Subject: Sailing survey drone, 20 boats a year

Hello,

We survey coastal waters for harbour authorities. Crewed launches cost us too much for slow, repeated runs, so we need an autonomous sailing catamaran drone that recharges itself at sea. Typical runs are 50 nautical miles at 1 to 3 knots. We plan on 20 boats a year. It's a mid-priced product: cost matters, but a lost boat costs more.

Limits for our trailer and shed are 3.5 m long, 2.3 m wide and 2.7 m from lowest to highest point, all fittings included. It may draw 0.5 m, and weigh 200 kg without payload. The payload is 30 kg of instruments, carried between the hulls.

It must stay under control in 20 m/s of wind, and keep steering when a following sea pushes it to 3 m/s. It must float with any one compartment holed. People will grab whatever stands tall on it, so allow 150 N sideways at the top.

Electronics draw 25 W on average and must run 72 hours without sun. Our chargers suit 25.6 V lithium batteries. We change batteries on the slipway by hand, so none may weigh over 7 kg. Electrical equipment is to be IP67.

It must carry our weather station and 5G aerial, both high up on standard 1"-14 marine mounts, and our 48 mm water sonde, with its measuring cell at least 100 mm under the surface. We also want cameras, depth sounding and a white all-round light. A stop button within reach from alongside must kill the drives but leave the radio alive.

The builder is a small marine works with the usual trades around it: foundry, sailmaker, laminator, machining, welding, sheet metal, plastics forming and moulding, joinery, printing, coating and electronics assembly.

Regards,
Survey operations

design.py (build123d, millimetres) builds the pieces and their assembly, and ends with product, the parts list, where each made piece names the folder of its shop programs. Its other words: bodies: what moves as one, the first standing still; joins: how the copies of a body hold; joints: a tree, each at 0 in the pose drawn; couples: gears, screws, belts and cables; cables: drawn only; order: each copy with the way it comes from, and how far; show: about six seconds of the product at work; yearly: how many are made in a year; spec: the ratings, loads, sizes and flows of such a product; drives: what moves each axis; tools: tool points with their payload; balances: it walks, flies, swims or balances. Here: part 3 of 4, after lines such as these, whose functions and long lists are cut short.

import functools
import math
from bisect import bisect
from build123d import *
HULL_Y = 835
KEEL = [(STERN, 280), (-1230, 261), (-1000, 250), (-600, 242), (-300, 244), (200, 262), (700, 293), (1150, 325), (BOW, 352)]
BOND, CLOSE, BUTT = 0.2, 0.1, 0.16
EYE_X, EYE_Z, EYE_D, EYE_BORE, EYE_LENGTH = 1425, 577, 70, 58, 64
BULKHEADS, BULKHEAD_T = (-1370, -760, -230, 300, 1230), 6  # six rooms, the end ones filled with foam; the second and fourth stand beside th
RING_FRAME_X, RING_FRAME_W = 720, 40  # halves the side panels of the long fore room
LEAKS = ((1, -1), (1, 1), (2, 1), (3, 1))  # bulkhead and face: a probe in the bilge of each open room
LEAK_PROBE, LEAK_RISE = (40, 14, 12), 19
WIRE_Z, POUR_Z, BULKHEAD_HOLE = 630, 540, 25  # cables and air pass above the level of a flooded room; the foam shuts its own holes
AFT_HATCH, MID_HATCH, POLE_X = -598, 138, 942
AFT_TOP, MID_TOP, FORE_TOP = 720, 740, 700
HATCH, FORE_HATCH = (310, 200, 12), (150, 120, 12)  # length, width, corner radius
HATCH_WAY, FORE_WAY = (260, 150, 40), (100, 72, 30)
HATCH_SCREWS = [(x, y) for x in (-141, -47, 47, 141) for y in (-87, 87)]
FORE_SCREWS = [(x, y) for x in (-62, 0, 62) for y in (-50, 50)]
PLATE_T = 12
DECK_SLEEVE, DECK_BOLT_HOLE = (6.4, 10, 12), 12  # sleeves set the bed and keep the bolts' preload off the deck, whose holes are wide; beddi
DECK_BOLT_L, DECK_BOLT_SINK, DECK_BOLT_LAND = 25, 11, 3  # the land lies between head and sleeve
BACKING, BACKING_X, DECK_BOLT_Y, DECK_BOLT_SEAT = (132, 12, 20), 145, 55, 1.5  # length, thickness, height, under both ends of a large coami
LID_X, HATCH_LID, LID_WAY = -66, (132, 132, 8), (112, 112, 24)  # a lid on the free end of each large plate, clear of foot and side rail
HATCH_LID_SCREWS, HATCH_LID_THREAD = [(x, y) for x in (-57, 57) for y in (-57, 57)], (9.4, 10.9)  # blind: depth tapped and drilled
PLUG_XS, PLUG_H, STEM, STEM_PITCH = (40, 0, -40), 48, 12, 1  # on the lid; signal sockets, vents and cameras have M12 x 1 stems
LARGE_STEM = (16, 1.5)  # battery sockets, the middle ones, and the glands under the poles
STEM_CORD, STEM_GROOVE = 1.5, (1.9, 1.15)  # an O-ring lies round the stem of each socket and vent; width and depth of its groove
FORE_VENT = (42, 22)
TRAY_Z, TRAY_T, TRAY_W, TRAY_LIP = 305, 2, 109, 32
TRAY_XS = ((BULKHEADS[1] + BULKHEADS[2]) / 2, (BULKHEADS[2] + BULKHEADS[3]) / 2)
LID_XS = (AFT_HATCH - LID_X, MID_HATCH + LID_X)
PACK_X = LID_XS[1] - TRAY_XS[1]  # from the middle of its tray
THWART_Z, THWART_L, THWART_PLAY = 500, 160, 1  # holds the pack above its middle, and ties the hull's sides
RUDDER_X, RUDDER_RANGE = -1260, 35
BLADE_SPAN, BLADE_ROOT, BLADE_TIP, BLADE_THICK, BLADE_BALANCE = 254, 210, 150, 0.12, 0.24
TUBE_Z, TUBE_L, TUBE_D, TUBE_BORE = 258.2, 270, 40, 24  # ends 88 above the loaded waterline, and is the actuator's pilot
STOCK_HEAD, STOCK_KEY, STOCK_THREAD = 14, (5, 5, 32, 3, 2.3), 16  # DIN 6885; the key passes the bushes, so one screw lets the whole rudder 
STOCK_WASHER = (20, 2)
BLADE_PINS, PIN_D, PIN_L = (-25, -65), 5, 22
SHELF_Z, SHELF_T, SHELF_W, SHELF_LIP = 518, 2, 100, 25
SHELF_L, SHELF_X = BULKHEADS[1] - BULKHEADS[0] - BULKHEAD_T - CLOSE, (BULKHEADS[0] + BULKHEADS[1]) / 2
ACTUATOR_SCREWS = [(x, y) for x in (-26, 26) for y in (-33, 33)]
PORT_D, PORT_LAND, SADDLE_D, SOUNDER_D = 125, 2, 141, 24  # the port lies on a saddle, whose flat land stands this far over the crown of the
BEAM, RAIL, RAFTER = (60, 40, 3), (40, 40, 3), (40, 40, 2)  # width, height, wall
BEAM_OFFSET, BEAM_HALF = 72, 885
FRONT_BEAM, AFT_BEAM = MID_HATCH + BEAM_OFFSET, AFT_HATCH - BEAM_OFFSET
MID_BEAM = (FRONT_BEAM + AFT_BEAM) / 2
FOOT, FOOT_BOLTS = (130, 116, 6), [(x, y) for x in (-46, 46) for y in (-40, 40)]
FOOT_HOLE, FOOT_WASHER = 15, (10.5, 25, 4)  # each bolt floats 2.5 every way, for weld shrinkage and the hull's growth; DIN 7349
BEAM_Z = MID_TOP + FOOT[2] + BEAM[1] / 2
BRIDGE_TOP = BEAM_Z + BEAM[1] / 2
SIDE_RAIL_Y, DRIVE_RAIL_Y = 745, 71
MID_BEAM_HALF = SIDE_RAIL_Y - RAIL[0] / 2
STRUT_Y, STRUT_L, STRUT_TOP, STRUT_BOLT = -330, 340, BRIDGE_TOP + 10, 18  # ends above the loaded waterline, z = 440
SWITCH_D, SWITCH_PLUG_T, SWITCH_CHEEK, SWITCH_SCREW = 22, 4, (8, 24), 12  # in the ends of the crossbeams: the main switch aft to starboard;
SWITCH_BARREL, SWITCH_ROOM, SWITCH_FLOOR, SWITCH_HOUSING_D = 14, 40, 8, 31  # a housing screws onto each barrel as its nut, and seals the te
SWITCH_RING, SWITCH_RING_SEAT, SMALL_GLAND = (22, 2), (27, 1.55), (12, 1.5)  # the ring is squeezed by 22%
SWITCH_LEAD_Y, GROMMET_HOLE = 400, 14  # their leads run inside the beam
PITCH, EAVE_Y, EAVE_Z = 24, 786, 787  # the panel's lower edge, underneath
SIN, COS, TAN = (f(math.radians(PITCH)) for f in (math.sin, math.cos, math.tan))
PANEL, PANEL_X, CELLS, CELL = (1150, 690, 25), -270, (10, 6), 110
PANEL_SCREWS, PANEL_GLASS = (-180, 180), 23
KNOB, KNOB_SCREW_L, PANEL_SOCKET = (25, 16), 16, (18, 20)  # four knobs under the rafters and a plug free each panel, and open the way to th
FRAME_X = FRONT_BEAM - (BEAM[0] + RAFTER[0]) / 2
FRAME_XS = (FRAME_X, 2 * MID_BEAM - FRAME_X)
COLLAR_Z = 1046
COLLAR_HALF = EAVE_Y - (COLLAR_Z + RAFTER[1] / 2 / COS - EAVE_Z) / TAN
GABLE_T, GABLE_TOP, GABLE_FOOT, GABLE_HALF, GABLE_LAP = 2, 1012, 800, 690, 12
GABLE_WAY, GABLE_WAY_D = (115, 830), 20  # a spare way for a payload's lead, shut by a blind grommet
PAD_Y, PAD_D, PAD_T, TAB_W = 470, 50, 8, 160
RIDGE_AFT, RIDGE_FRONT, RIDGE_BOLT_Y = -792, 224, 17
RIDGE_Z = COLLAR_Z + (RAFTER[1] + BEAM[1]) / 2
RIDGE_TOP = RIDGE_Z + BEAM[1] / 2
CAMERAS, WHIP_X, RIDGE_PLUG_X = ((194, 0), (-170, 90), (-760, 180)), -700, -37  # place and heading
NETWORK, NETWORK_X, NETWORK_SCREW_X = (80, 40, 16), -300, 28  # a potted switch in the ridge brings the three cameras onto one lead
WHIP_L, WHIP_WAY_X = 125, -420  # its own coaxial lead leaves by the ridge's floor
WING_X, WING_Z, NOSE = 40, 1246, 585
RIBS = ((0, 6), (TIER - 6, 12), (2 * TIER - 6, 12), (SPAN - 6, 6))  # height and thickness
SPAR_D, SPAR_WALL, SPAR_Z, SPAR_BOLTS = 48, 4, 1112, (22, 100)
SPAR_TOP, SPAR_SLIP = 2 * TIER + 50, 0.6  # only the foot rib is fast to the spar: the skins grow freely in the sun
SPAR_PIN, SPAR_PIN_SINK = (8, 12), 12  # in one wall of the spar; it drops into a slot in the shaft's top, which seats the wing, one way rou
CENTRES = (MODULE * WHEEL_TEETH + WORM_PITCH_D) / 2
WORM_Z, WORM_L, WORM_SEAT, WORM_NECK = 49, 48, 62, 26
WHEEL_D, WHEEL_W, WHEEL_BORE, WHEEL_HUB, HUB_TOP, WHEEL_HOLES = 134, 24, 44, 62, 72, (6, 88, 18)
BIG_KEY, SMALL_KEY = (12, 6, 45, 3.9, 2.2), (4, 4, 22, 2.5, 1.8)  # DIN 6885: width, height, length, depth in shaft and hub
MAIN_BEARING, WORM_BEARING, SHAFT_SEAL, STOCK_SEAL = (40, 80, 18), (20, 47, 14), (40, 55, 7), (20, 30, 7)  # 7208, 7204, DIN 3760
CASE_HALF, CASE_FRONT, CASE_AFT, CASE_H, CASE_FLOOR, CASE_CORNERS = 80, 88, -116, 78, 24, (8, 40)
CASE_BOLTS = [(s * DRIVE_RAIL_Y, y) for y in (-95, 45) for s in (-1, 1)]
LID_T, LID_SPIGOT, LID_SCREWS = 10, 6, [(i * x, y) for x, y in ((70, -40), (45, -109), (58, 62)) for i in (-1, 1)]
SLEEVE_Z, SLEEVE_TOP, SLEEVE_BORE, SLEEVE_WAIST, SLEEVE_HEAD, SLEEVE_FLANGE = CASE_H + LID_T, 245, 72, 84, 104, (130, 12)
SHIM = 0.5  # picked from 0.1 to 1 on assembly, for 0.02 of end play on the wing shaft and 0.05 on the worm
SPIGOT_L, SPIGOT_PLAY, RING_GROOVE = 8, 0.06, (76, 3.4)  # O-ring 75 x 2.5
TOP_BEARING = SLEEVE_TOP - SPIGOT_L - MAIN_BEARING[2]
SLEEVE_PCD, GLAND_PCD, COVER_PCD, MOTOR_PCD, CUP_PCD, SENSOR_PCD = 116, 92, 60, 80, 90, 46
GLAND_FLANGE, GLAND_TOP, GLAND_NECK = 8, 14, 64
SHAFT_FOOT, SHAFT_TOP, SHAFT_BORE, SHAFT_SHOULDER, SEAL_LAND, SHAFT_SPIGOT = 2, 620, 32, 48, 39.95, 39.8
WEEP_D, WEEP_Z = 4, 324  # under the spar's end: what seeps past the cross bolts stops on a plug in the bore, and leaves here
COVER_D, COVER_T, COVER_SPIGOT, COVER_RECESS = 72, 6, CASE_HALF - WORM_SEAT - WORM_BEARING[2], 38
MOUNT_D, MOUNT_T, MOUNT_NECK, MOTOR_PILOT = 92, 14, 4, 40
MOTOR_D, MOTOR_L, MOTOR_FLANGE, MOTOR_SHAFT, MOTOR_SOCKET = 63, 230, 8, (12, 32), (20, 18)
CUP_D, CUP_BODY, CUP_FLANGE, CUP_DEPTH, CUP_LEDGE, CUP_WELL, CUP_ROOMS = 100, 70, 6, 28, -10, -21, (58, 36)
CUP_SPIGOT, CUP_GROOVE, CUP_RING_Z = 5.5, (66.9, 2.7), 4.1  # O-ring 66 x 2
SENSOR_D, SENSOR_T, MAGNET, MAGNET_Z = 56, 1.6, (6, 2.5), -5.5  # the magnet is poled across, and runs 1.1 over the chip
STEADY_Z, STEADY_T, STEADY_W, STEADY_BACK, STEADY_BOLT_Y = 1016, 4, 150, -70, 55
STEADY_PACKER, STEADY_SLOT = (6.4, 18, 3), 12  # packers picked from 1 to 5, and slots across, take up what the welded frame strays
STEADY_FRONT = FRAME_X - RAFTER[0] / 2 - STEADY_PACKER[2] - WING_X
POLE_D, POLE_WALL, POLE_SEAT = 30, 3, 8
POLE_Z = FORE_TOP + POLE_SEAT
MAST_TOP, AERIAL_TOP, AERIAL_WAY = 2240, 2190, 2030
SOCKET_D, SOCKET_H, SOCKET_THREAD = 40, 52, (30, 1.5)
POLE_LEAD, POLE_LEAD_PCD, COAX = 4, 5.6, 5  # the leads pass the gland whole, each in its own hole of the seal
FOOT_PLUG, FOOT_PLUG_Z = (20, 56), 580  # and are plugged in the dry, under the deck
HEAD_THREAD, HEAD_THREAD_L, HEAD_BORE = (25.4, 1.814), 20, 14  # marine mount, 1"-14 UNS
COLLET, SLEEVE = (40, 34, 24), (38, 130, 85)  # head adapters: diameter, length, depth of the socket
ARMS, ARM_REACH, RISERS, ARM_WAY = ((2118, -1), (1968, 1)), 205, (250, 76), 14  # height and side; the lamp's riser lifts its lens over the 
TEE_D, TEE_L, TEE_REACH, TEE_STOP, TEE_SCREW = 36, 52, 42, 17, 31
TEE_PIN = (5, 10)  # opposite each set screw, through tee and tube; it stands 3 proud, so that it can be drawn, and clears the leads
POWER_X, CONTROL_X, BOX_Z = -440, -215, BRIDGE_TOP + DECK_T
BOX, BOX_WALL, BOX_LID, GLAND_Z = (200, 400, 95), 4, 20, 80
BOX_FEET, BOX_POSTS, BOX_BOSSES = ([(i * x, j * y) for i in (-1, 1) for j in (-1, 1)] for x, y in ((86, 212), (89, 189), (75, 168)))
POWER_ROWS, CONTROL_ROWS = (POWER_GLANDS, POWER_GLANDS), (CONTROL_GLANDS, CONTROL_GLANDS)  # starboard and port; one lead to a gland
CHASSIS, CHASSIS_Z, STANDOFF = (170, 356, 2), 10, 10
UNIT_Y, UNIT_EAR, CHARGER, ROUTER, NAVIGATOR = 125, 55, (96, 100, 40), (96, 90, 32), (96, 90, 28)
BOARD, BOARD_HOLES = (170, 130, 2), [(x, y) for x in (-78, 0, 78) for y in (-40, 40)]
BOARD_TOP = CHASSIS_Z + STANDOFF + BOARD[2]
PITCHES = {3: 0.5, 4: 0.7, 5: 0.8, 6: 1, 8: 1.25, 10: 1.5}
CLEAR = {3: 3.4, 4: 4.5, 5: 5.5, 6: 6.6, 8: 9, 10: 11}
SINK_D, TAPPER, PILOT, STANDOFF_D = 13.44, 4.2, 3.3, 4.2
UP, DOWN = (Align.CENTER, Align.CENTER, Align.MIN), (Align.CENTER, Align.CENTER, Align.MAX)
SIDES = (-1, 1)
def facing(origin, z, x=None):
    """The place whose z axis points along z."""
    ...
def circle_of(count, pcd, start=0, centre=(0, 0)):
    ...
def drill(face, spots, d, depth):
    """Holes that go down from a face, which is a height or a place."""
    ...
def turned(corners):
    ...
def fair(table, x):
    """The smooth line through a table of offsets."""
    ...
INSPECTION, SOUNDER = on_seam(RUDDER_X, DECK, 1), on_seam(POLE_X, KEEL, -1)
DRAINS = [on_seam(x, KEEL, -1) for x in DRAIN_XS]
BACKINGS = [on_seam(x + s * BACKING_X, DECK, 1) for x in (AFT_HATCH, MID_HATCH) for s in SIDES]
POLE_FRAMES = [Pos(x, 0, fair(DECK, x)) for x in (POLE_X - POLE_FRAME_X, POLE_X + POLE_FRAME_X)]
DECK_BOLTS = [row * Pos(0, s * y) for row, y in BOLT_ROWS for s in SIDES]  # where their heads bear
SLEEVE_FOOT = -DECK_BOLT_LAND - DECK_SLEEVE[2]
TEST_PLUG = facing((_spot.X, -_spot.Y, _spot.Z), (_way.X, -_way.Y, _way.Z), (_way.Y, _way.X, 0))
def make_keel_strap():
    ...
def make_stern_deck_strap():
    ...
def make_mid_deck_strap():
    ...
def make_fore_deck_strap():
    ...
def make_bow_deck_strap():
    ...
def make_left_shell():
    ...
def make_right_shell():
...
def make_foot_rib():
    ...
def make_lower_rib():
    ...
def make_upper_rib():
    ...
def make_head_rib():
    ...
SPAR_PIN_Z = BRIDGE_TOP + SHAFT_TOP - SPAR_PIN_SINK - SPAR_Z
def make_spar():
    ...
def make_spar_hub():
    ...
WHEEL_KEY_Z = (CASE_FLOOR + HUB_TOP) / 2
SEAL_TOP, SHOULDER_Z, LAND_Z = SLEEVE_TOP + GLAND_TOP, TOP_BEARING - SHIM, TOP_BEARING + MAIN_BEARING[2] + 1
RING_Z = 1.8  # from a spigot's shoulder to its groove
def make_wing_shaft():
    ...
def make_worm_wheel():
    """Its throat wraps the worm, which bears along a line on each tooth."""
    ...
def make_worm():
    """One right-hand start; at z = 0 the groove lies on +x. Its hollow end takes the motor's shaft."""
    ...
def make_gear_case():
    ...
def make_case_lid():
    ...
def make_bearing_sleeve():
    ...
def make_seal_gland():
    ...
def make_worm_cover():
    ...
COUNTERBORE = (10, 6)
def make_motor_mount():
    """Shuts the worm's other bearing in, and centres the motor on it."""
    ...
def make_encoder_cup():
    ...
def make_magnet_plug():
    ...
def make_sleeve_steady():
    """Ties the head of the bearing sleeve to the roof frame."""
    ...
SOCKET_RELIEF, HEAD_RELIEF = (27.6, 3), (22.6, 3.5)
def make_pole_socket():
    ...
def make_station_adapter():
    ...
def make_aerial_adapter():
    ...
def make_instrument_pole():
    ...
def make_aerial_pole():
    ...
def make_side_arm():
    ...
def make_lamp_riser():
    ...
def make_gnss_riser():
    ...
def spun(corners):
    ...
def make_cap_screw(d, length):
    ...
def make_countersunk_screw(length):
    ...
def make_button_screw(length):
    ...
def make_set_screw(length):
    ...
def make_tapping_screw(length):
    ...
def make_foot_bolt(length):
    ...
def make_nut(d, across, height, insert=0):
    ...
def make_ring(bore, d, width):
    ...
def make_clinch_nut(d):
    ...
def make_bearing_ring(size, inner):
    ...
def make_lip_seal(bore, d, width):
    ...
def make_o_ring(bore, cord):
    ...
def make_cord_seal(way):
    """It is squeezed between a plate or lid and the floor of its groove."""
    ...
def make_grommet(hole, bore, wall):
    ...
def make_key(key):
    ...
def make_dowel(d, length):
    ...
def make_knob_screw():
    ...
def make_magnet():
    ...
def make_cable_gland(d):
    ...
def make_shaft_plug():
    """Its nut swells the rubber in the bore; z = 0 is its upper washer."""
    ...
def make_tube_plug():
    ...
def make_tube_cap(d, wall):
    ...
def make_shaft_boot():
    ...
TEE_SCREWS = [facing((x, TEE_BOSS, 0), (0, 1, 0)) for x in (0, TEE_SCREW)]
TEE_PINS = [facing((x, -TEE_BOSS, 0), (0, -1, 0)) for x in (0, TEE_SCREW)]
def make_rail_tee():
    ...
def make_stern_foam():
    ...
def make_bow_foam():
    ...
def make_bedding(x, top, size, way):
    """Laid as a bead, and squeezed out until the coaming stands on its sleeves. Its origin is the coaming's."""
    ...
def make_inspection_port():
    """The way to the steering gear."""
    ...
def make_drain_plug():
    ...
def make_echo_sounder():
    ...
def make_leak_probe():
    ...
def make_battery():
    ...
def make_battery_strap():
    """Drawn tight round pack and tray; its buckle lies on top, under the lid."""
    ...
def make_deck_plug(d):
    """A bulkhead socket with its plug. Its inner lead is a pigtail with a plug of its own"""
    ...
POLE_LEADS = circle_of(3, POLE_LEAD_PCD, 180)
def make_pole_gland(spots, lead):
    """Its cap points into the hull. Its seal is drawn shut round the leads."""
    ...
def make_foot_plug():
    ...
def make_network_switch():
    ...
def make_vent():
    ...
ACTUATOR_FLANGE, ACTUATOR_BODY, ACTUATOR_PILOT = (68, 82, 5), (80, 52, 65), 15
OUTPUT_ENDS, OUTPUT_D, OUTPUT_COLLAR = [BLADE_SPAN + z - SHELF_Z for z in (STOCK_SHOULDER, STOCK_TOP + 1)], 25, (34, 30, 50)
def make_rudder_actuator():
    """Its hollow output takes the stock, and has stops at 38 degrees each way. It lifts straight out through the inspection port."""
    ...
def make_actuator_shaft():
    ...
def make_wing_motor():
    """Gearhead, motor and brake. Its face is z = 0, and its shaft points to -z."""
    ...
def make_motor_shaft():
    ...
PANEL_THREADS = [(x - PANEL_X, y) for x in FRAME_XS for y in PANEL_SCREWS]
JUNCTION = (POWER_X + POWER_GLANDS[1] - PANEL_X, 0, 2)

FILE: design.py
def make_panel_frame():
    """Frame, backing, two mounting rails, and junction box with its plug; z = 0 is its underside."""
    length, width, depth = PANEL
    with BuildPart() as piece:
        Box(*PANEL, align=UP)
        for rim, z0, z1 in ((14, PANEL_GLASS, depth), (2, 2, PANEL_GLASS - 4), (24, 0, 2)):
            with Locations((0, 0, z0)):
                Box(length - 2 * rim, width - 2 * rim, z1 - z0, align=UP, mode=Mode.SUBTRACT)
        with Locations(*((x - PANEL_X, 0) for x in FRAME_XS)):
            Box(30, width, PANEL_GLASS - 3, align=UP)
        with Locations(JUNCTION):
            Box(110, 90, PANEL_GLASS - 5, align=UP)
            Cylinder(PANEL_SOCKET[0] / 2, PANEL_SOCKET[1], align=DOWN)
        drill(18, PANEL_THREADS, 6, 18)
    return piece.part


def make_panel_cells():
    """Sixty cells and the ribbons that string them."""
    with BuildPart() as piece:
        with BuildSketch(Plane.XY.offset(PANEL_GLASS)) as cells:
            with GridLocations(CELL, CELL, *CELLS):
                Rectangle(CELL - 2.5, CELL - 2.5)
            chamfer(cells.vertices(), 8)
            with GridLocations(0, CELL, 1, CELLS[1]):
                Rectangle(CELL * (CELLS[0] - 1), 4)
            with Locations((-CELL * (CELLS[0] - 1) / 2, 0)):
                Rectangle(4, CELL * (CELLS[1] - 1))
        extrude(amount=1)
    return piece.part


CAMERA, CAMERA_STEM, CAMERA_WINDOW = (46, 42, 62), 10, (24, 44, 2)
CAMERA_MIDDLE = 4 + CAMERA[2] / 2


def make_camera():
    with BuildPart() as piece:
        with Locations((0, 0, CAMERA_MIDDLE)):
            Box(*CAMERA)
        fillet(piece.edges().filter_by(Axis.X), 17)
        fillet(piece.faces().filter_by(Axis.X).edges(), 7)
        revolve(turned([(0, -CAMERA_STEM), (STEM, -CAMERA_STEM), (STEM, 0), (20, 0), (20, 8), (0, 8)]), Axis.Z)
    return piece.part


def make_camera_window():
    with BuildPart() as piece:
        with BuildSketch(Plane.YZ.offset(CAMERA[0] / 2)):
            with Locations((0, CAMERA_MIDDLE)):
                RectangleRounded(*CAMERA_WINDOW[:2], 10)
        extrude(amount=CAMERA_WINDOW[2])
    return piece.part


def make_whip():
    return spun([(0, -CAMERA_STEM), (STEM, -CAMERA_STEM), (STEM, 0), (16, 0), (16, 5), (7, 9), (6, 45), (3, 50), (3, WHIP_L), (0, WHIP_L)])


def head_mount(corners):
    """An instrument that screws onto a 1"-14 mount."""
    return spun([(0, HEAD_THREAD_L + 2), (HEAD_THREAD[0], HEAD_THREAD_L + 2), (HEAD_THREAD[0], 0), *corners])


def make_weather_station():
    with BuildPart() as piece:
        add(head_mount([(44, 0), (78, 12), (78, 62, 2), (0, 62)]))
        with Locations((0, 0, 62)), PolarLocations(30, 4, 45):
            Cylinder(3.5, 18, align=UP)
        revolve(turned([(0, 80), (78, 80, 2), (76, 108), (60, 124), (30, 131), (0, 131)]), Axis.Z)
    return piece.part


def make_cone_aerial():
    return head_mount([(50, 0), (88, 8), (88, 18), (74, 34), (42, 120), (34, 129), (20, 133), (0, 133)])


AERIAL_PLUG_X, AERIAL_PLUG_Z, AERIAL_PLUG_L = 38, 2078, 56


def make_aerial_plug():
    return spun([(0, 0), (20, 0, 3), (20, 34), (11, AERIAL_PLUG_L), (0, AERIAL_PLUG_L)])


HEAD_SPIGOT, HEAD_SPIGOT_L = POLE_D - 2 * POLE_WALL - BOND, 24


def spigot_head(corners):
    """An instrument whose spigot goes into the tube of a riser."""
    return spun([(0, -HEAD_SPIGOT_L), (HEAD_SPIGOT, -HEAD_SPIGOT_L, 1), (HEAD_SPIGOT, 0), *corners])


def make_gnss_aerial():
    return spigot_head([(66, 0, 1), (66, 8), (60, 11), (57, 36), (46, 44), (0, 46)])


def make_lamp():
    """All round white, on the outboard arm"""
    return spigot_head([(34, 0), (48, 14), (48, 22), (42, 23), (42, 52), (48, 53), (48, 62, 4), (0, 62)])


def make_water_probe():
    with BuildPart() as piece:
        revolve(turned([(0, -160), (42, -160), (42, -226), (0, -226), (0, -230), (48, -230, 2), (48, -14), (POLE_D, 0), (HEAD_SPIGOT, 0), (HEAD_SPIGOT, 36, 1), (0, 36)]), Axis.Z)
        with Locations((0, 0, -194)), PolarLocations(22, 6):
            Box(10, 10, 50, mode=Mode.SUBTRACT)
        drill(facing((0, -POLE_D / 2, STRUT_BOLT), (0, -1, 0)), [(0, 0)], CLEAR[5], POLE_D)
    return piece.part


SWITCH_L = 32
SWITCH_BACK = [(0, -SWITCH_L), (19, -SWITCH_L), (19, -SWITCH_BARREL), (SWITCH_D, -SWITCH_BARREL), (SWITCH_D, 0)]


def make_stop_button():
    return spun([*SWITCH_BACK, (29, 0), (29, 6), (18, 7), (18, 16), (40, 16), (40, 22), (26, 27), (0, 28)])


def make_main_switch():
    with BuildPart() as piece:
        revolve(turned([*SWITCH_BACK, (27, 0), (27, 4, 1.5), (0, 4)]), Axis.Z)
        Box(5, 20, 14, align=UP)
    return piece.part


def gland_places(rows):
    return [facing((x, s * BOX[1] / 2, GLAND_Z), (0, s, 0)) for s, xs in zip(SIDES, rows) for x in xs]

def box_shell(height, floor):
    """Walls and corner posts; floor is 0 for a base and 1 for a lid."""
    with BuildPart() as piece:
        with BuildSketch():
            RectangleRounded(*BOX[:2], 10)
        extrude(amount=height)
        with BuildSketch(Plane.XY.offset(0 if floor else BOX_WALL)):
            Rectangle(BOX[0] - 2 * BOX_WALL, BOX[1] - 2 * BOX_WALL)
            with Locations(*BOX_POSTS):
                RectangleRounded(16, 16, 4, mode=Mode.SUBTRACT)
        extrude(amount=height - BOX_WALL, mode=Mode.SUBTRACT)
    return piece.part


BOX_FOOT = 5


def make_box(glands):
    with BuildPart() as piece:
        add(box_shell(BOX[2], 0))
        with Locations(*((x, y - math.copysign(4, y)) for x, y in BOX_FEET)):
            Box(16, 24, BOX_FOOT, align=UP)
        with Locations(*BOX_BOSSES):
            Cylinder(6, CHASSIS_Z, align=UP)
        drill(BOX_FOOT, BOX_FEET, CLEAR[5], BOX_FOOT)
        drill(CHASSIS_Z, BOX_BOSSES, 4, 8)
        drill(BOX[2], BOX_POSTS, 4, 12)
        for place in gland_places(glands):
            drill(place, [(0, 0)], 16, BOX_WALL)
    return piece.part


def make_box_lid():
    with BuildPart() as piece:
        add(box_shell(BOX_LID, 1))
        drill(BOX_LID, BOX_POSTS, CLEAR[4], BOX_LID)
    return piece.part


UNIT_FLANGE = 4


def make_unit(size, fins=0):
    """A cased unit with two mounting ears."""
    with BuildPart() as piece:
        Box(*size, align=UP)
        fillet(piece.edges().filter_by(Axis.Z), 6)
        with BuildSketch():
            SlotCenterToCenter(2 * UNIT_EAR, 14)
        extrude(amount=UNIT_FLANGE)
        drill(UNIT_FLANGE, [(s * UNIT_EAR, 0) for s in SIDES], CLEAR[4], UNIT_FLANGE)
        if fins:
            with Locations((0, 0, size[2])), GridLocations(0, 6, 1, fins):
                Box(size[0] - 16, 3, 4, mode=Mode.SUBTRACT)
    return piece.part


def make_tracker():
    with BuildPart() as piece:
        Box(68, 52, 22, align=UP)
        fillet(piece.edges().filter_by(Axis.Z), 10)
    return piece.part


# ---------------------------------------------------------------- places

def at(spots, z):
    return [Pos(x, y, z) for x, y in spots]


def under(spots, z):
    return [facing((x, y, z), (0, 0, -1)) for x, y in spots]


def within(frames, places):
    return [frame * place for frame in frames for place in places]


HULLS = [Pos(0, s * HULL_Y, 0) for s in SIDES]  # starboard, port
*UPRIGHT, RING_FRAME = (facing((x - BULKHEAD_T / 2, 0, 0), (1, 0, 0)) for x in (*BULKHEADS, RING_FRAME_X))
ARCHES = [facing((place.position.X - BACKING[1] / 2, 0, 0), (1, 0, 0)) for place in POLE_FRAMES]
HATCHES = [Pos(AFT_HATCH, 0, AFT_TOP) * Rot(0, 0, 180), Pos(MID_HATCH, 0, MID_TOP)]
FORE_DECK, SEATED = Pos(POLE_X, 0, FORE_TOP), Pos(0, 0, -PLATE_T)
TRAYS = [Pos(TRAY_XS[0], 0, TRAY_Z) * Rot(0, 0, 180), Pos(TRAY_XS[1], 0, TRAY_Z)]
PACKS = [tray * Pos(PACK_X, 0, TRAY_T) for tray in TRAYS]
LIDS = [hatch * Pos(LID_X, 0, HATCH_LID[2]) for hatch in HATCHES]
COAMINGS = [Pos(x, 0, top) * SEATED for x, top in ((AFT_HATCH, AFT_TOP), (MID_HATCH, MID_TOP), (POLE_X, FORE_TOP))]
PROBES = [facing((BULKHEADS[k] + s * BULKHEAD_T / 2, 0, fair(KEEL, BULKHEADS[k]) + LEAK_RISE), (s, 0, 0)) for k, s in LEAKS]
POLE_FOOT = under([(POLE_X, 0)], FORE_TOP - PLATE_T)[0]
RUDDERS = within(HULLS, [Pos(RUDDER_X, 0, 0)])
STOCKS, ACTUATORS = (within(RUDDERS, [Pos(0, 0, z)]) for z in (BLADE_SPAN, SHELF_Z))

ENDS = [Location(), Pos(2 * MID_BEAM, 0, 0) * Rot(0, 0, 180)]  # front, aft
ACROSS = {x: facing((x, 0, BEAM_Z), (0, 0, 1), (0, 1, 0)) for x in (FRONT_BEAM, AFT_BEAM, MID_BEAM)}
FEET = [facing((x, s * HULL_Y, MID_TOP), (0, 0, 1)) for x in (FRONT_BEAM, AFT_BEAM) for s in SIDES]
RAFTERS = [facing((x, s * COLLAR_HALF, COLLAR_Z), (s, 0, 0), (0, s * COS, -SIN)) for s in SIDES for x in FRAME_XS]
RAFTER_FEET = [facing((x, s * MID_BEAM_HALF, BEAM_Z - RAIL[1] / 2), (0, -s, 0), (s, 0, 0)) for s in SIDES for x in FRAME_XS]
FRONT_ENDS, AFT_ENDS = ([facing((x, s * BEAM_HALF, BEAM_Z), (0, s, 0)) for s in SIDES] for x in (FRONT_BEAM, AFT_BEAM))
SWITCH_ENDS = [*AFT_ENDS, FRONT_ENDS[0]]  # main switch, port stop button, starboard stop button
SWITCHES, SWITCH_HOUSINGS = within(SWITCH_ENDS, [Pos(0, 0, SWITCH_PLUG_T)]), within(SWITCH_ENDS, under([(0, 0)], 0))
RIDGE_UNDER = RIDGE_TOP - BEAM[1]
GABLES = within(ENDS, [facing((FRAME_X - RAFTER[0] / 2 - GABLE_T, 0, 0), (1, 0, 0))])
PADS = within(ENDS, at([(FRONT_BEAM, s * PAD_Y) for s in SIDES], BRIDGE_TOP))
PANELS = [facing((PANEL_X, s * (EAVE_Y - PANEL[1] / 2 * COS), EAVE_Z + PANEL[1] / 2 * SIN), (0, s * SIN, COS)) for s in SIDES]
CAMERA_PLACES = [Pos(x, 0, RIDGE_TOP) * Rot(0, 0, heading) for x, heading in CAMERAS]
STRUT = Pos(MID_BEAM, STRUT_Y, STRUT_TOP - STRUT_L)
BOXES = [Pos(x, 0, BOX_Z) for x in (POWER_X, CONTROL_X)]
ON_CHASSIS = CHASSIS_Z + CHASSIS[2]

SHAFT_AXIS, WING = Pos(WING_X, 0, BRIDGE_TOP), Pos(WING_X, 0, WING_Z)
DRIVE = SHAFT_AXIS * Rot(0, 0, -90)
WORM_AXIS = DRIVE * facing((0, -CENTRES, WORM_Z), (1, 0, 0), (0, -1, 0))
WORM_SEATS = [WORM_AXIS * Pos(0, 0, z) for z in (WORM_SEAT, -WORM_SEAT - WORM_BEARING[2])]
MAIN_SEATS = [DRIVE * Pos(0, 0, z) for z in (CASE_FLOOR - MAIN_BEARING[2], TOP_BEARING)]
MOUNT, COVER = WORM_AXIS * Pos(0, 0, CASE_HALF), WORM_AXIS * under([(0, 0)], -CASE_HALF)[0]
MOTOR = MOUNT * Pos(0, 0, MOUNT_T)
STEADY_BOLTS = [facing((WING_X + STEADY_FRONT, s * STEADY_BOLT_Y, COLLAR_Z), (1, 0, 0)) for s in SIDES]

POLES = within(HULLS, [Pos(POLE_X, 0, 0)])
STATION_Z, AERIAL_Z = MAST_TOP + COLLET[1] - COLLET[2], AERIAL_TOP + SLEEVE[1] - SLEEVE[2]
TEES = within(POLES[:1], [place for z, s in ARMS for place in (facing((0, 0, z), (0, 0, 1), (0, s, 0)), facing((0, s * ARM_REACH, z), (0, s, 0), (0, 0, 1)))])
RISER_FEET = [POLES[0] * Pos(0, s * ARM_REACH, z + TEE_STOP) for z, s in ARMS]

if __name__ == "__main__":
    def copies(piece, places):
        return [place * piece for place in places]

    m3x8, m5x10, m5x16, m6x20 = (make_cap_screw(*size) for size in ((3, 8), (5, 10), (5, 16), (6, 20)))
    plug, foot_plug, small_clinch, gable, drain = make_deck_plug(STEM), make_foot_plug(), make_clinch_nut(5), make_gable(), make_drain_plug()
    assembly = Compound(children=[
        *copies(make_left_shell(), HULLS),  # Left shell
        *copies(make_right_shell(), HULLS),  # Right shell
        *copies(make_stern_bulkhead(), within(HULLS, UPRIGHT[0:1])),  # Stern bulkhead
        *copies(make_aft_bulkhead(), within(HULLS, UPRIGHT[1:2])),  # Aft bulkhead
        *copies(make_mid_bulkhead(), within(HULLS, UPRIGHT[2:3])),  # Mid bulkhead
        *copies(make_fore_bulkhead(), within(HULLS, UPRIGHT[3:4])),  # Fore bulkhead
        *copies(make_bow_bulkhead(), within(HULLS, UPRIGHT[4:5])),  # Bow bulkhead
        *copies(make_ring_frame(), within(HULLS, [RING_FRAME])),  # Ring frame
        *copies(make_keel_strap(), HULLS),  # Keel strap
        *copies(make_stern_deck_strap(), HULLS),  # Stern deck strap
        *copies(make_mid_deck_strap(), HULLS),  # Mid deck strap
        *copies(make_fore_deck_strap(), HULLS),  # Fore deck strap
        *copies(make_bow_deck_strap(), HULLS),  # Bow deck strap
        *copies(make_grommet(BULKHEAD_HOLE, 19, BULKHEAD_T), within(HULLS, within(UPRIGHT[1::2], [Pos(0, WIRE_Z, BULKHEAD_T)]))),  # Bulkhead grommet
        *copies(make_stern_foam(), HULLS),  # Stern foam
        *copies(make_bow_foam(), HULLS),  # Bow foam
        *copies(make_bow_eye(), within(HULLS, [facing((EYE_X, 0, EYE_Z), (0, 1, 0))])),  # Bow eye
        *copies(make_port_saddle(), within(HULLS, [INSPECTION])),  # Port saddle
        *copies(make_inspection_port(), within(HULLS, [INSPECTION * Pos(0, 0, PORT_LAND)])),  # Inspection port
        *copies(drain, within(HULLS, [TEST_PLUG])),  # Drain plug
        *copies(drain, within(HULLS, DRAINS)),  # Bilge plug
        *copies(make_echo_sounder(), within(HULLS, [SOUNDER])),  # Echo sounder
        *copies(make_leak_probe(), within(HULLS, PROBES)),  # Leak probe
        *copies(make_aft_coaming(), within(HULLS, COAMINGS[0:1])),  # Aft coaming
        *copies(make_mid_coaming(), within(HULLS, COAMINGS[1:2])),  # Mid coaming
        *copies(make_fore_coaming(), within(HULLS, COAMINGS[2:3])),  # Fore coaming
        *copies(make_bedding(AFT_HATCH, AFT_TOP, HATCH, HATCH_WAY), within(HULLS, COAMINGS[0:1])),  # Aft bedding
        *copies(make_bedding(MID_HATCH, MID_TOP, HATCH, HATCH_WAY), within(HULLS, COAMINGS[1:2])),  # Mid bedding
        *copies(make_bedding(POLE_X, FORE_TOP, FORE_HATCH, FORE_WAY), within(HULLS, COAMINGS[2:3])),  # Fore bedding
        *copies(make_backing_bar(), within(HULLS, within(BACKINGS, [facing((-BACKING[1] / 2, 0, 0), (1, 0, 0))]))),  # Backing bar
        *copies(make_aft_pole_frame(), within(HULLS, ARCHES[:1])),  # Aft pole frame
        *copies(make_fore_pole_frame(), within(HULLS, ARCHES[1:])),  # Fore pole frame
        *copies(make_ring(*DECK_SLEEVE), within(HULLS, within(DECK_BOLTS, [Pos(0, 0, SLEEVE_FOOT)]))),  # Deck sleeve
        *copies(make_cap_screw(6, DECK_BOLT_L), within(HULLS, DECK_BOLTS)),  # Deck bolt
        *copies(make_cord_seal(HATCH_WAY), within(HULLS, COAMINGS[:2])),  # Hatch seal
        *copies(make_cord_seal(FORE_WAY), within(HULLS, COAMINGS[2:])),  # Fore seal
        *copies(make_hatch_plate(), within(HULLS, HATCHES)),  # Hatch plate
        *copies(make_bolt_cap(), within(HULLS, within(HATCHES, at(FOOT_THREADS, -PLATE_T)))),  # Bolt cap
        *copies(make_countersunk_screw(20), within(HULLS, within(HATCHES, at(HATCH_SCREWS, 0)))),  # Hatch screw
        *copies(make_cord_seal(LID_WAY), within(HULLS, within(HATCHES, [Pos(LID_X, 0)]))),  # Lid seal
        *copies(make_hatch_lid(), within(HULLS, LIDS)),  # Hatch lid
        *copies(m5x16, within(HULLS, within(LIDS, at(HATCH_LID_SCREWS, 0)))),  # Hatch lid screw
        *copies(make_fore_plate(), within(HULLS, [FORE_DECK])),  # Fore plate
        *copies(make_button_screw(25), within(HULLS, within([FORE_DECK], at(FORE_SCREWS, 0)))),  # Fore screw
        *copies(plug, within(HULLS, [LIDS[0] * Pos(PLUG_XS[0], 0)])),  # Red plug
        *copies(make_deck_plug(LARGE_STEM[0]), within(HULLS, within(LIDS, [Pos(PLUG_XS[1], 0)]))),  # Deck plug
        *copies(plug, within(HULLS, [LIDS[1] * Pos(PLUG_XS[2], 0)])),  # Sensor plug
        HULLS[0] * LIDS[1] * Pos(PLUG_XS[0], 0) * plug,  # Pole plug-1
        HULLS[1] * LIDS[1] * Pos(PLUG_XS[0], 0) * plug,  # Coaxial plug-1
        *copies(make_vent(), within(HULLS, [LIDS[0] * Pos(PLUG_XS[2], 0), FORE_DECK * Pos(FORE_VENT)])),  # Vent
        *copies(make_o_ring(STEM, STEM_CORD), within(HULLS, within(LIDS, at(PLUG_THREADS[::2], STEM_GROOVE[1] / 2)) + within([FORE_DECK], at([FORE_VENT], STEM_GROOVE[1] / 2)))),  # Stem ring
        *copies(make_o_ring(LARGE_STEM[0], STEM_CORD), within(HULLS, within(within(LIDS, [Pos(PLUG_XS[1], 0)]) + [POLE_FOOT], [Pos(0, 0, STEM_GROOVE[1] / 2)]))),  # Large stem ring
        *copies(make_battery_tray(), within(HULLS, TRAYS)),  # Battery tray
        *copies(make_aft_thwart(), within(HULLS, [Pos(LID_XS[0], 0, THWART_Z)])),  # Aft thwart
        *copies(make_mid_thwart(), within(HULLS, [Pos(LID_XS[1], 0, THWART_Z)])),  # Mid thwart
        *copies(make_battery(), within(HULLS, PACKS)),  # Battery
        *copies(make_battery_strap(), within(HULLS, PACKS)),  # Battery strap

        *copies(make_steering_shelf(), within(HULLS, under([(SHELF_X, 0)], SHELF_Z))),  # Steering shelf
        *copies(small_clinch, within(ACTUATORS, under(ACTUATOR_SCREWS, -SHELF_T))),  # Shelf nut
        *copies(make_rudder_tube(), within(RUDDERS, [Pos(0, 0, TUBE_Z)])),  # Rudder tube
        *copies(make_rudder_bush(), within(RUDDERS, [*under([(0, 0)], TUBE_Z), Pos(0, 0, TUBE_Z + TUBE_L)])),  # Rudder bush
        *copies(make_lip_seal(*STOCK_SEAL), within(RUDDERS, under([(0, 0)], TUBE_Z + SEAL_FLOOR + STOCK_SEAL[2]))),  # Stock seal
        *copies(make_rudder_stock(), STOCKS),  # Rudder stock
        *copies(make_rudder_blade(), STOCKS),  # Rudder blade
        *copies(make_dowel(PIN_D, PIN_L), within(STOCKS, [facing((0, -PIN_L / 2, z), (0, 1, 0)) for z in BLADE_PINS])),  # Blade pin
        *copies(make_key(STOCK_KEY), within(STOCKS, [Pos(STOCK_HEAD / 2 - STOCK_KEY[3], 0, STOCK_KEY_Z)])),  # Stock key
        *copies(make_rudder_actuator(), ACTUATORS),  # Rudder actuator
        *copies(make_actuator_shaft(), ACTUATORS),  # Actuator shaft
        *copies(m5x10, within(ACTUATORS, at(ACTUATOR_SCREWS, ACTUATOR_FLANGE[2]))),  # Actuator screw
        *copies(make_stock_washer(), within(ACTUATORS, [Pos(0, 0, OUTPUT_ENDS[1])])),  # Stock washer
        *copies(make_cap_screw(6, 16), within(ACTUATORS, [Pos(0, 0, OUTPUT_ENDS[1] + STOCK_WASHER[1])])),  # Stock screw

        ACROSS[FRONT_BEAM] * make_crossbeam(),  # Crossbeam-1
        ACROSS[AFT_BEAM] * make_aft_crossbeam(),  # Aft crossbeam-1
        ACROSS[MID_BEAM] * make_mid_beam(),  # Mid beam-1
        *copies(make_side_rail(), at([(MID_BEAM, s * SIDE_RAIL_Y) for s in SIDES], BEAM_Z)),  # Side rail
        *copies(make_drive_rail(), at([(DRIVE_RAIL_X, s * DRIVE_RAIL_Y) for s in SIDES], BEAM_Z)),  # Drive rail
        *copies(make_rafter(), RAFTERS),  # Rafter
        *copies(make_rafter_foot(), RAFTER_FEET),  # Rafter foot
        *copies(make_collar(), [facing((x, 0, COLLAR_Z), (1, 0, 0)) for x in FRAME_XS]),  # Collar
        *copies(make_beam_foot(), FEET),  # Beam foot
        *copies(make_foot_block(), within(FEET[2:], [Pos(0, 0, AFT_TOP - MID_TOP)])),  # Foot block
        *copies(make_ring(*FOOT_WASHER), within(FEET, at(FOOT_BOLTS, FOOT[2]))),  # Foot washer
        *copies(make_foot_bolt(25), within(FEET[:2], at(FOOT_BOLTS, FOOT[2] + FOOT_WASHER[2]))),  # Front foot bolt
        *copies(make_foot_bolt(45), within(FEET[2:], at(FOOT_BOLTS, FOOT[2] + FOOT_WASHER[2]))),  # Aft foot bolt
        *copies(make_tube_plug(), FRONT_ENDS[1:] + [facing((x, 0, RIDGE_Z), (s, 0, 0)) for x, s in zip((RIDGE_AFT, RIDGE_FRONT), SIDES)]),  # Tube plug
        STRUT * make_probe_strut(),  # Probe strut-1
        STRUT * Pos(0, 0, STRUT_L) * make_grommet(POLE_D - 2 * POLE_WALL, 8, 6),  # Strut grommet-1
        STRUT * make_water_probe(),  # Water probe-1
        STRUT * facing((0, -POLE_D / 2, STRUT_BOLT), (0, -1, 0)) * make_cap_screw(5, 40),  # Probe bolt-1
        STRUT * facing((0, POLE_D / 2, STRUT_BOLT), (0, 1, 0)) * make_nut(5, 8, 4.7, 6.2),  # Probe nut-1
        GABLES[0] * gable,  # Front gable-1
        GABLES[1] * gable,  # Aft gable-1
        *copies(make_grommet(GABLE_WAY_D, 0, GABLE_T), within(GABLES, [Pos(*GABLE_WAY, GABLE_T)])),  # Gable grommet
        *copies(make_gable_pad(), PADS),  # Gable pad
        *copies(make_tapping_screw(19), within(PADS, [Pos(0, 0, PAD_T + GABLE_T)])),  # Pad screw
        *copies(make_tapping_screw(13), within(GABLES, under(GABLE_HOLES, 0)) + at(DECK_SCREWS, BOX_Z)),  # Sheet screw
        *copies(make_switch_plug(), SWITCH_ENDS),  # Switch plug
        *copies(make_tapping_screw(13), within(SWITCH_ENDS, SWITCH_PLUG_SIDES)),  # Switch plug screw
        SWITCHES[0] * make_main_switch(),  # Main switch-1
        *copies(make_stop_button(), SWITCHES[1:]),  # Stop button
        *copies(make_switch_housing(), SWITCH_HOUSINGS),  # Switch housing
        *copies(make_o_ring(*SWITCH_RING), within(SWITCH_HOUSINGS, [Pos(0, 0, SWITCH_RING_SEAT[1] / 2)])),  # Switch ring
        *copies(make_cable_gland(SMALL_GLAND[0]), within(SWITCH_HOUSINGS, [Pos(0, 0, SWITCH_HOUSING_L)])),  # Switch gland
        *copies(make_grommet(GROMMET_HOLE, 8, BEAM[2]), [*(facing((AFT_BEAM + BEAM[0] / 2, s * SWITCH_LEAD_Y, BEAM_Z), (1, 0, 0)) for s in SIDES), *under([(WHIP_WAY_X, 0)], RIDGE_UNDER), facing((FRONT_BEAM - BEAM[0] / 2, SWITCH_LEAD_Y, BEAM_Z), (-1, 0, 0))]),  # Beam grommet
        Pos(0, 0, RIDGE_Z) * make_ridge(),  # Ridge-1
        Pos(NETWORK_X, 0, RIDGE_UNDER + BEAM[2]) * make_network_switch(),  # Network switch-1
        *copies(make_cap_screw(4, 8), under(NETWORK_SCREWS, RIDGE_UNDER)),  # Network screw
        Pos(RIDGE_PLUG_X, 0, RIDGE_TOP) * plug,  # Ridge plug-1
        *copies(make_tapping_screw(13), at(RIDGE_BOLTS, RIDGE_UNDER + BEAM[2])),  # Ridge screw
        *copies(make_camera(), CAMERA_PLACES),  # Camera
        *copies(make_camera_window(), CAMERA_PLACES),  # Camera window
        *copies(make_nut(STEM, 18, 6), under(CAMERA_SPOTS, RIDGE_TOP - BEAM[2])),  # Camera nut
        Pos(WHIP_X, 0, RIDGE_TOP) * make_whip(),  # Whip aerial-1
        *copies(make_panel_frame(), PANELS),  # Solar panel
        *copies(make_panel_cells(), PANELS),  # Solar cells
        *copies(make_knob_screw(), within(PANELS, under(PANEL_THREADS, -RAFTER[2]))),  # Panel screw

        DRIVE * make_gear_case(),  # Gear case-1
        *copies(make_ring(8.4, 16, 1.6), within([DRIVE], under(CASE_BOLTS, -RAIL[2]))),  # Case washer
        *copies(make_cap_screw(8, 16), within([DRIVE], under(CASE_BOLTS, -RAIL[2] - 1.6))),  # Case bolt
        DRIVE * Pos(0, 0, CASE_H) * make_case_lid(),  # Case lid-1
        *copies(m6x20, within([DRIVE], at(LID_SCREWS, SLEEVE_Z))),  # Lid screw
        DRIVE * make_bearing_sleeve(),  # Bearing sleeve-1
        *copies(m6x20, within([DRIVE], at(circle_of(6, SLEEVE_PCD), SLEEVE_Z + SLEEVE_FLANGE[1]))),  # Sleeve screw
        DRIVE * Pos(0, 0, SLEEVE_TOP) * make_seal_gland(),  # Seal gland-1
        *copies(m6x20, within([DRIVE], at(circle_of(4, GLAND_PCD, 45), SLEEVE_TOP + GLAND_FLANGE))),  # Gland screw
        *copies(make_o_ring(75, 2.5), [DRIVE * Pos(0, 0, z - RING_Z - RING_GROOVE[1] / 2) for z in (SLEEVE_Z, SLEEVE_TOP)]),  # Spigot ring
        *copies(make_lip_seal(*SHAFT_SEAL), [DRIVE * Pos(0, 0, SEAL_TOP - k * SHAFT_SEAL[2]) for k in (2, 1)]),  # Shaft seal
        DRIVE * Pos(0, 0, SEAL_TOP) * make_shaft_boot(),  # Shaft boot-1
        *copies(make_bearing_ring(MAIN_BEARING, False), MAIN_SEATS),  # Main bearing outer
        *copies(make_bearing_ring(MAIN_BEARING, True), MAIN_SEATS),  # Main bearing inner
        SHAFT_AXIS * make_wing_shaft(),  # Wing shaft-1
        SHAFT_AXIS * Pos(0, 0, WEEP_Z - WEEP_D / 2) * make_shaft_plug(),  # Shaft plug-1
        DRIVE * Pos(0, 0, SHOULDER_Z) * make_ring(MAIN_BEARING[0] + 0.1, 50, SHIM),  # Shaft shim-1
        SHAFT_AXIS * make_worm_wheel(),  # Worm wheel-1
        SHAFT_AXIS * Pos(WHEEL_BORE / 2 - BIG_KEY[3], 0, WHEEL_KEY_Z) * make_key(BIG_KEY),  # Wheel key-1
        WORM_AXIS * make_worm(),  # Worm-1
        *copies(make_bearing_ring(WORM_BEARING, False), WORM_SEATS),  # Worm bearing outer
        *copies(make_bearing_ring(WORM_BEARING, True), WORM_SEATS),  # Worm bearing inner
        COVER * Pos(0, 0, -COVER_SPIGOT) * make_ring(37, WORM_BEARING[1] - 0.1, SHIM),  # Worm shim-1
        COVER * make_worm_cover(),  # Worm cover-1
        *copies(m5x16, within([COVER], at(circle_of(4, COVER_PCD, 45), COVER_T))),  # Cover screw
        MOUNT * make_motor_mount(),  # Motor mount-1
        *copies(m5x16, within([MOUNT], at(circle_of(4, COVER_PCD, 45), MOUNT_T - COUNTERBORE[1]))),  # Mount screw
        MOTOR * make_wing_motor(),  # Wing motor-1
        MOTOR * make_motor_shaft(),  # Motor shaft-1
        *copies(m5x16, within([MOTOR], at(circle_of(4, MOTOR_PCD), MOTOR_FLANGE))),  # Motor screw
        DRIVE * make_magnet_plug(),  # Magnet plug-1
        DRIVE * Pos(0, 0, MAGNET_Z) * make_magnet(),  # Encoder magnet-1
        DRIVE * make_encoder_cup(),  # Encoder cup-1
        DRIVE * Pos(0, 0, CUP_RING_Z - CUP_GROOVE[1] / 2) * make_o_ring(66, 2),  # Cup ring-1
        *copies(make_cap_screw(4, 12), within([DRIVE], under(circle_of(4, CUP_PCD, 45), -CUP_FLANGE))),  # Cup screw
        DRIVE * Pos(0, 0, CUP_LEDGE) * make_encoder_board(),  # Encoder board-1
        *copies(m3x8, within([DRIVE], at(circle_of(3, SENSOR_PCD, 90), CUP_LEDGE + SENSOR_T))),  # Encoder screw
        DRIVE * under([(0, 0)], -CUP_DEPTH)[0] * make_cable_gland(12),  # Encoder gland-1
        Pos(WING_X, 0, STEADY_Z) * make_sleeve_steady(),  # Sleeve steady-1
        *copies(make_ring(*STEADY_PACKER), STEADY_BOLTS),  # Steady packer
        *copies(m6x20, within(STEADY_BOLTS, [Pos(0, 0, STEADY_PACKER[2] + RAFTER[2])])),  # Steady bolt
        *copies(make_ring(6.4, 12, 1.6), within(STEADY_BOLTS, under([(0, 0)], -STEADY_T))),  # Steady washer
        *copies(make_nut(6, 10, 5.2, 7), within(STEADY_BOLTS, under([(0, 0)], -STEADY_T - 1.6))),  # Steady nut

        Pos(WING_X, 0, SPAR_Z) * make_spar(),  # Spar-1
        *copies(make_cap_screw(8, 60), [facing((WING_X + SPAR_D / 2, 0, SPAR_Z + z), (1, 0, 0)) for z in SPAR_BOLTS]),  # Spar bolt
        *copies(make_nut(8, 13, 6.8, 9.2), [facing((WING_X - SPAR_D / 2, 0, SPAR_Z + z), (-1, 0, 0)) for z in SPAR_BOLTS]),  # Spar nut

        facing((WING_X + SHAFT_BORE / 2, 0, SPAR_Z + SPAR_PIN_Z), (1, 0, 0)) * make_dowel(*SPAR_PIN),  # Spar pin-1
        WING * make_spar_hub(),  # Spar hub-1
        WING * Pos(0, 0, SPAR_TOP) * make_tube_cap(SPAR_D, SPAR_WALL),  # Spar plug-1
        WING * Pos(0, 0, RIBS[0][0]) * make_foot_rib(),  # Foot rib-1
        WING * Pos(0, 0, RIBS[1][0]) * make_lower_rib(),  # Lower rib-1
        WING * Pos(0, 0, RIBS[2][0]) * make_upper_rib(),  # Upper rib-1
        WING * Pos(0, 0, RIBS[3][0]) * make_head_rib(),  # Head rib-1
        WING * make_lower_left_skin(),  # Lower left skin-1
        WING * make_lower_right_skin(),  # Lower right skin-1
        WING * make_middle_left_skin(),  # Middle left skin-1
        WING * make_middle_right_skin(),  # Middle right skin-1
        WING * make_upper_left_skin(),  # Upper left skin-1
        WING * make_upper_right_skin(),  # Upper right skin-1
        WING * make_lower_left_core(),  # Lower left core-1
        WING * make_lower_right_core(),  # Lower right core-1
        WING * make_middle_left_core(),  # Middle left core-1
        WING * make_middle_right_core(),  # Middle right core-1
        WING * make_upper_left_core(),  # Upper left core-1
        WING * make_upper_right_core(),  # Upper right core-1

        *copies(make_pole_socket(), within(HULLS, [FORE_DECK])),  # Pole socket
        HULLS[0] * POLE_FOOT * make_pole_gland(POLE_LEADS, POLE_LEAD),  # Pole gland-1
        HULLS[1] * POLE_FOOT * make_pole_gland([(0, 0)], COAX),  # Aerial gland-1
        POLES[0] * Pos(0, 0, FOOT_PLUG_Z) * foot_plug,  # Pole foot plug-1
        POLES[1] * Pos(0, 0, FOOT_PLUG_Z) * foot_plug,  # Aerial foot plug-1
        POLES[0] * Pos(0, 0, POLE_Z) * make_instrument_pole(),  # Instrument pole-1
        POLES[1] * Pos(0, 0, POLE_Z) * make_aerial_pole(),  # Aerial pole-1
        POLES[1] * facing((POLE_D / 2, 0, AERIAL_WAY), (1, 0, 0)) * make_grommet(ARM_WAY - CLOSE, 8, 6),  # Aerial grommet-1
        POLES[0] * Pos(0, 0, MAST_TOP) * make_station_adapter(),  # Station adapter-1
        POLES[0] * Pos(0, 0, STATION_Z) * make_weather_station(),  # Weather station-1
        POLES[1] * Pos(0, 0, AERIAL_TOP) * make_aerial_adapter(),  # Aerial adapter-1
        POLES[1] * Pos(0, 0, AERIAL_Z) * make_cone_aerial(),  # Cone aerial-1
        POLES[1] * Pos(AERIAL_PLUG_X, 0, AERIAL_PLUG_Z) * make_aerial_plug(),  # Aerial plug-1
        *copies(make_rail_tee(), TEES),  # Rail tee
        *copies(make_set_screw(6), within(TEES, TEE_SCREWS)),  # Tee screw
        *copies(make_dowel(*TEE_PIN), within(TEES, [place * Pos(0, 0, -TEE_PIN[1]) for place in TEE_PINS])),  # Tee pin
        *copies(make_side_arm(), within(POLES[:1], [facing((0, s * TEE_STOP, z), (0, s, 0), (0, 0, 1)) for z, s in ARMS])),  # Side arm
        *copies(make_tube_cap(POLE_D, POLE_WALL), within(TEES[1::2], [Pos(0, 0, TEE_L / 2)])),  # Arm plug
        RISER_FEET[0] * make_lamp_riser(),  # Lamp riser-1
        RISER_FEET[0] * Pos(0, 0, RISERS[0]) * make_lamp(),  # Lamp-1
        RISER_FEET[1] * make_gnss_riser(),  # GNSS riser-1
        RISER_FEET[1] * Pos(0, 0, RISERS[1]) * make_gnss_aerial(),  # GNSS aerial-1

        Pos(0, 0, BRIDGE_TOP) * make_equipment_deck(),  # Equipment deck-1
        *copies(small_clinch, under(DECK_NUTS, BRIDGE_TOP)),  # Deck nut
        BOXES[0] * make_box(POWER_ROWS),  # Power box-1
        BOXES[1] * make_box(CONTROL_ROWS),  # Control box-1
        *copies(m5x10, within(BOXES, at(BOX_FEET, BOX_FOOT))),  # Box screw
        *copies(make_cable_gland(16), within(BOXES[:1], gland_places(POWER_ROWS)) + within(BOXES[1:], gland_places(CONTROL_ROWS))),  # Box gland
        *copies(make_chassis_plate(), within(BOXES, [Pos(0, 0, CHASSIS_Z)])),  # Chassis plate
        *copies(make_cap_screw(4, 8), within(BOXES, at(BOX_BOSSES, ON_CHASSIS))),  # Chassis screw
        *copies(make_ring(3, STANDOFF_D, STANDOFF), within(BOXES, at(BOARD_HOLES, CHASSIS_Z))),  # Standoff
        BOXES[0] * Pos(0, 0, CHASSIS_Z + STANDOFF) * make_power_board(),  # Power board-1
        BOXES[1] * Pos(0, 0, CHASSIS_Z + STANDOFF) * make_autopilot_board(),  # Autopilot board-1
        *copies(m3x8, within(BOXES, at(BOARD_HOLES, BOARD_TOP))),  # Board screw
        *copies(make_unit(CHARGER), within(BOXES[:1], at([(0, s * UNIT_Y) for s in SIDES], ON_CHASSIS))),  # Solar charger
        BOXES[1] * Pos(0, -UNIT_Y, ON_CHASSIS) * make_unit(NAVIGATOR),  # Navigator-1
        BOXES[1] * Pos(0, UNIT_Y, ON_CHASSIS) * make_unit(ROUTER, 6),  # Router-1
        *copies(make_clinch_nut(4), within(BOXES, under(UNIT_SCREWS, CHASSIS_Z))),  # Unit nut
        *copies(make_cap_screw(4, 10), within(BOXES, at(UNIT_SCREWS, ON_CHASSIS + UNIT_FLANGE))),  # Unit screw
        *copies(make_box_lid(), within(BOXES, [Pos(0, 0, BOX[2])])),  # Box lid
        *copies(make_cap_screw(4, 30), within(BOXES, at(BOX_POSTS, BOX[2] + BOX_LID))),  # Box lid screw
        BOXES[1] * Pos(0, 0, BOX[2] + BOX_LID) * make_tracker(),  # Tracker-1
    ])


# ---------------------------------------------------------------- the product

def made(material, finish, *names, **more):
    return {name: {"folder": name.lower().replace(" ", "_"), "material": material, "finish": finish, **more} for name in names}


def standard(name, *names, finish="stainless steel"):
    return {copy: {"bought": name, "finish": finish} for copy in names}


def unit(name, finish, material, grams, *threads):
    return {"bought": name, "finish": finish, "material": material, "grams": grams, **({"threads": list(threads)} if threads else {})}


def thread(male, d, pitch, place, length):
    """It runs from the place down its z axis."""
    return {"male": male, "d": d, "pitch": pitch, "from": list(place.position), "to": list((place * Pos(0, 0, -length)).position)}


def stem(length, size=(STEM, STEM_PITCH)):
    return thread(True, *size, Location(), length)


def box_threads(glands):
    return [*(thread(False, 4, PITCHES[4], p, 8) for p in at(BOX_BOSSES, CHASSIS_Z)), *(thread(False, 4, PITCHES[4], p, 12) for p in at(BOX_POSTS, BOX[2])),
            *(thread(False, 16, 1.5, p, BOX_WALL) for p in gland_places(glands))]


ALLOY, SHEET = "aluminium 6061-T6", "aluminium 5052-H32"
FRAME_PAINT, WING_GREY = "#d9dadb paint", "#565b60 plastic"
HEAD_NUT = thread(False, *HEAD_THREAD, Pos(0, 0, HEAD_THREAD_L + 2), HEAD_THREAD_L + 2)
SWITCH_THREAD = thread(True, SWITCH_D, 1, Location(), SWITCH_BARREL)
ACTUATOR = "sealed worm actuator 24 V 1.5 A, 200:1, 15 N m, hollow output 14 mm, with end stops and position sensor"
GEARMOTOR = "planetary geared DC motor 24 V 125 W, 63 mm, 8 N m at 100 rpm, with spring brake, IP67"
BEARING_7208 = "sealed angular contact ball bearing 7208 B-2RS, 40 x 80 x 18"
BEARING_7204 = "sealed angular contact ball bearing 7204 B-2RS, 20 x 47 x 14"
SOLAR = "framed solar panel 130 W 34 V, 1150 x 690 x 25, with mounting rails and a two-pole plug"
CAMERA_NAME = "marine IP camera 12 V 2 W, IP67"

PIECES = {
    **made("ASA", "white plastic", "Left shell", "Right shell", "Stern bulkhead", "Aft bulkhead", "Mid bulkhead", "Fore bulkhead", "Bow bulkhead", "Ring frame", "Aft thwart", "Mid thwart"),
    **made("ASA", "white plastic", "Keel strap", "Stern deck strap", "Mid deck strap", "Fore deck strap", "Bow deck strap"),
    **made("PVC", "#c4c6cc plastic", "Bow eye", "Rudder tube"),
    **made(ALLOY, "#e8e04a paint", "Aft coaming", "Mid coaming", "Fore coaming"),
    **made("rubber EPDM", "black rubber", "Gable pad"),
    **made(ALLOY, "aluminium", "Hatch plate", "Hatch lid", "Backing bar", "Aft pole frame", "Fore pole frame", "Foot block"),
    **made(ALLOY, "aluminium", "Ridge", "Gear case", "Case lid", "Bearing sleeve", "Seal gland", "Worm cover", "Motor mount", "Encoder cup", "Spar hub"),
    **made(ALLOY, "aluminium", "Fore plate", threads=[thread(False, *SOCKET_THREAD, Location(), PLATE_T)]),
    **made(ALLOY, "aluminium", "Pole socket", threads=[thread(True, *SOCKET_THREAD, Pos(0, 0, -SOCKET_RELIEF[1]), PLATE_T - SOCKET_RELIEF[1]), thread(False, *LARGE_STEM, Pos(0, 0, POLE_SEAT), POLE_SEAT + PLATE_T)]),
    **made(SHEET, "aluminium", "Battery tray", "Steering shelf", "Sleeve steady", "Equipment deck", "Chassis plate"),
    **made("acetal (POM)", "white plastic", "Rudder bush"),
    **made("acetal (POM)", "black plastic", "Switch housing", threads=[thread(False, SWITCH_D, 1, Pos(0, 0, SWITCH_BARREL), SWITCH_BARREL - SWITCH_RING_SEAT[1]), thread(False, *SMALL_GLAND, Pos(0, 0, SWITCH_HOUSING_L), SWITCH_FLOOR)]),
    **made("stainless steel 316", "stainless steel", "Rudder stock", "Wing shaft", "Stock washer"),
    **made("PA12", "black plastic", "Rudder blade", "Switch plug"),
    **made(ALLOY, FRAME_PAINT, "Crossbeam", "Aft crossbeam", "Mid beam", "Side rail", "Drive rail", "Rafter", "Rafter foot", "Collar", "Beam foot", "Probe strut"),
    **made(SHEET, "white paint", "Front gable", "Aft gable", folder="gable"),
    **made("PVC", "grey plastic", "Magnet plug", "Bolt cap"),
    **made(ALLOY, "#3a3c40 paint", "Spar"),
    **made("ASA", WING_GREY, "Foot rib", "Lower rib", "Upper rib", "Head rib", *(f"{tier} {side} skin" for tier in ("Lower", "Middle", "Upper") for side in ("left", "right"))),
    **made("foam", "#e6d8a0 plastic", *(f"{tier} {side} core" for tier in ("Lower", "Middle", "Upper") for side in ("left", "right"))),
    **made(ALLOY, "black paint", "Instrument pole", "Aerial pole", "Side arm", "Lamp riser", "GNSS riser"),
    **made("PVC", "white plastic", "Port saddle", "Station adapter", "Aerial adapter"),
    **made("FR4", "green", "Power board", "Autopilot board", "Encoder board"),

    **standard("ISO10642 M6x20", "Hatch screw"),
    **standard("ISO7380 M6x25", "Fore screw"),
    **standard("ISO4762 M3x8", "Encoder screw", "Board screw"),
    **standard("ISO4762 M4x8", "Chassis screw", "Network screw"),
    **standard("ISO4762 M4x10", "Unit screw"),
    **standard("ISO4762 M4x12", "Cup screw"),
    **standard("ISO4762 M4x30", "Box lid screw"),
    **standard("ISO4762 M5x10", "Box screw", "Actuator screw"),
    **standard("ISO4762 M5x16", "Cover screw", "Mount screw", "Motor screw", "Hatch lid screw"),
    **standard("ISO4762 M5x40", "Probe bolt"),
    **standard("ISO4762 M6x16", "Stock screw"),
    **standard("ISO4762 M6x20", "Lid screw", "Gland screw", "Sleeve screw", "Steady bolt"),
    **standard("ISO4762 M6x25", "Deck bolt"),
    **standard("ISO4762 M8x16", "Case bolt"),
    **standard("ISO4762 M8x60", "Spar bolt"),
    **standard("ISO4017 M10x25", "Front foot bolt"),
    **standard("ISO4017 M10x45", "Aft foot bolt"),
    **standard("ISO4026 M6x6", "Tee screw"),
    **standard("TAPPING 4.2x13", "Sheet screw", "Ridge screw", "Switch plug screw"),
    **standard("TAPPING 4.2x19", "Pad screw"),
    **standard("ISO7040 M5", "Probe nut"),
    **standard("ISO7040 M6", "Steady nut"),
    **standard("ISO7040 M8", "Spar nut"),
    **standard("ISO4035 M12x1", "Camera nut"),
    **standard("ISO7089 M6", "Steady washer"),
    **standard("ISO7089 M8", "Case washer"),
    **standard("CLINCH M4", "Unit nut"),
    **standard("CLINCH M5", "Shelf nut", "Deck nut"),
    **standard("STANDOFF M3x10", "Standoff"),
    **standard("ISO2338 5x22", "Blade pin"),
    **standard("ISO2338 5x10", "Tee pin"),
    **standard("ISO2338 8x12", "Spar pin"),
    **standard("ORING 75x2.5", "Spigot ring", finish="black rubber"),
    **standard("ORING 12x1.5", "Stem ring", finish="black rubber"),
    **standard("ORING 16x1.5", "Large stem ring", finish="black rubber"),
    **standard("ORING 22x2", "Switch ring", finish="black rubber"),
    **standard("ORING 66x2", "Cup ring", finish="black rubber"),
    **standard("MAGNET 6x2.5", "Encoder magnet", finish="nickel"),
    **standard("GLAND M12", "Encoder gland", "Switch gland", finish="black plastic"),
    **standard("GLAND M16", "Box gland", finish="black plastic"),
    "Foot washer": unit("heavy washer DIN 7349 10.5 x 25 x 4", "stainless steel", "stainless steel 316", 13),
    "Deck sleeve": unit("spacer sleeve 6.4 x 10 x 12", "stainless steel", "stainless steel 316", 4.4),
    "Steady packer": unit("spacer washer 6.4 x 18 x 3", "stainless steel", "stainless steel 316", 5),
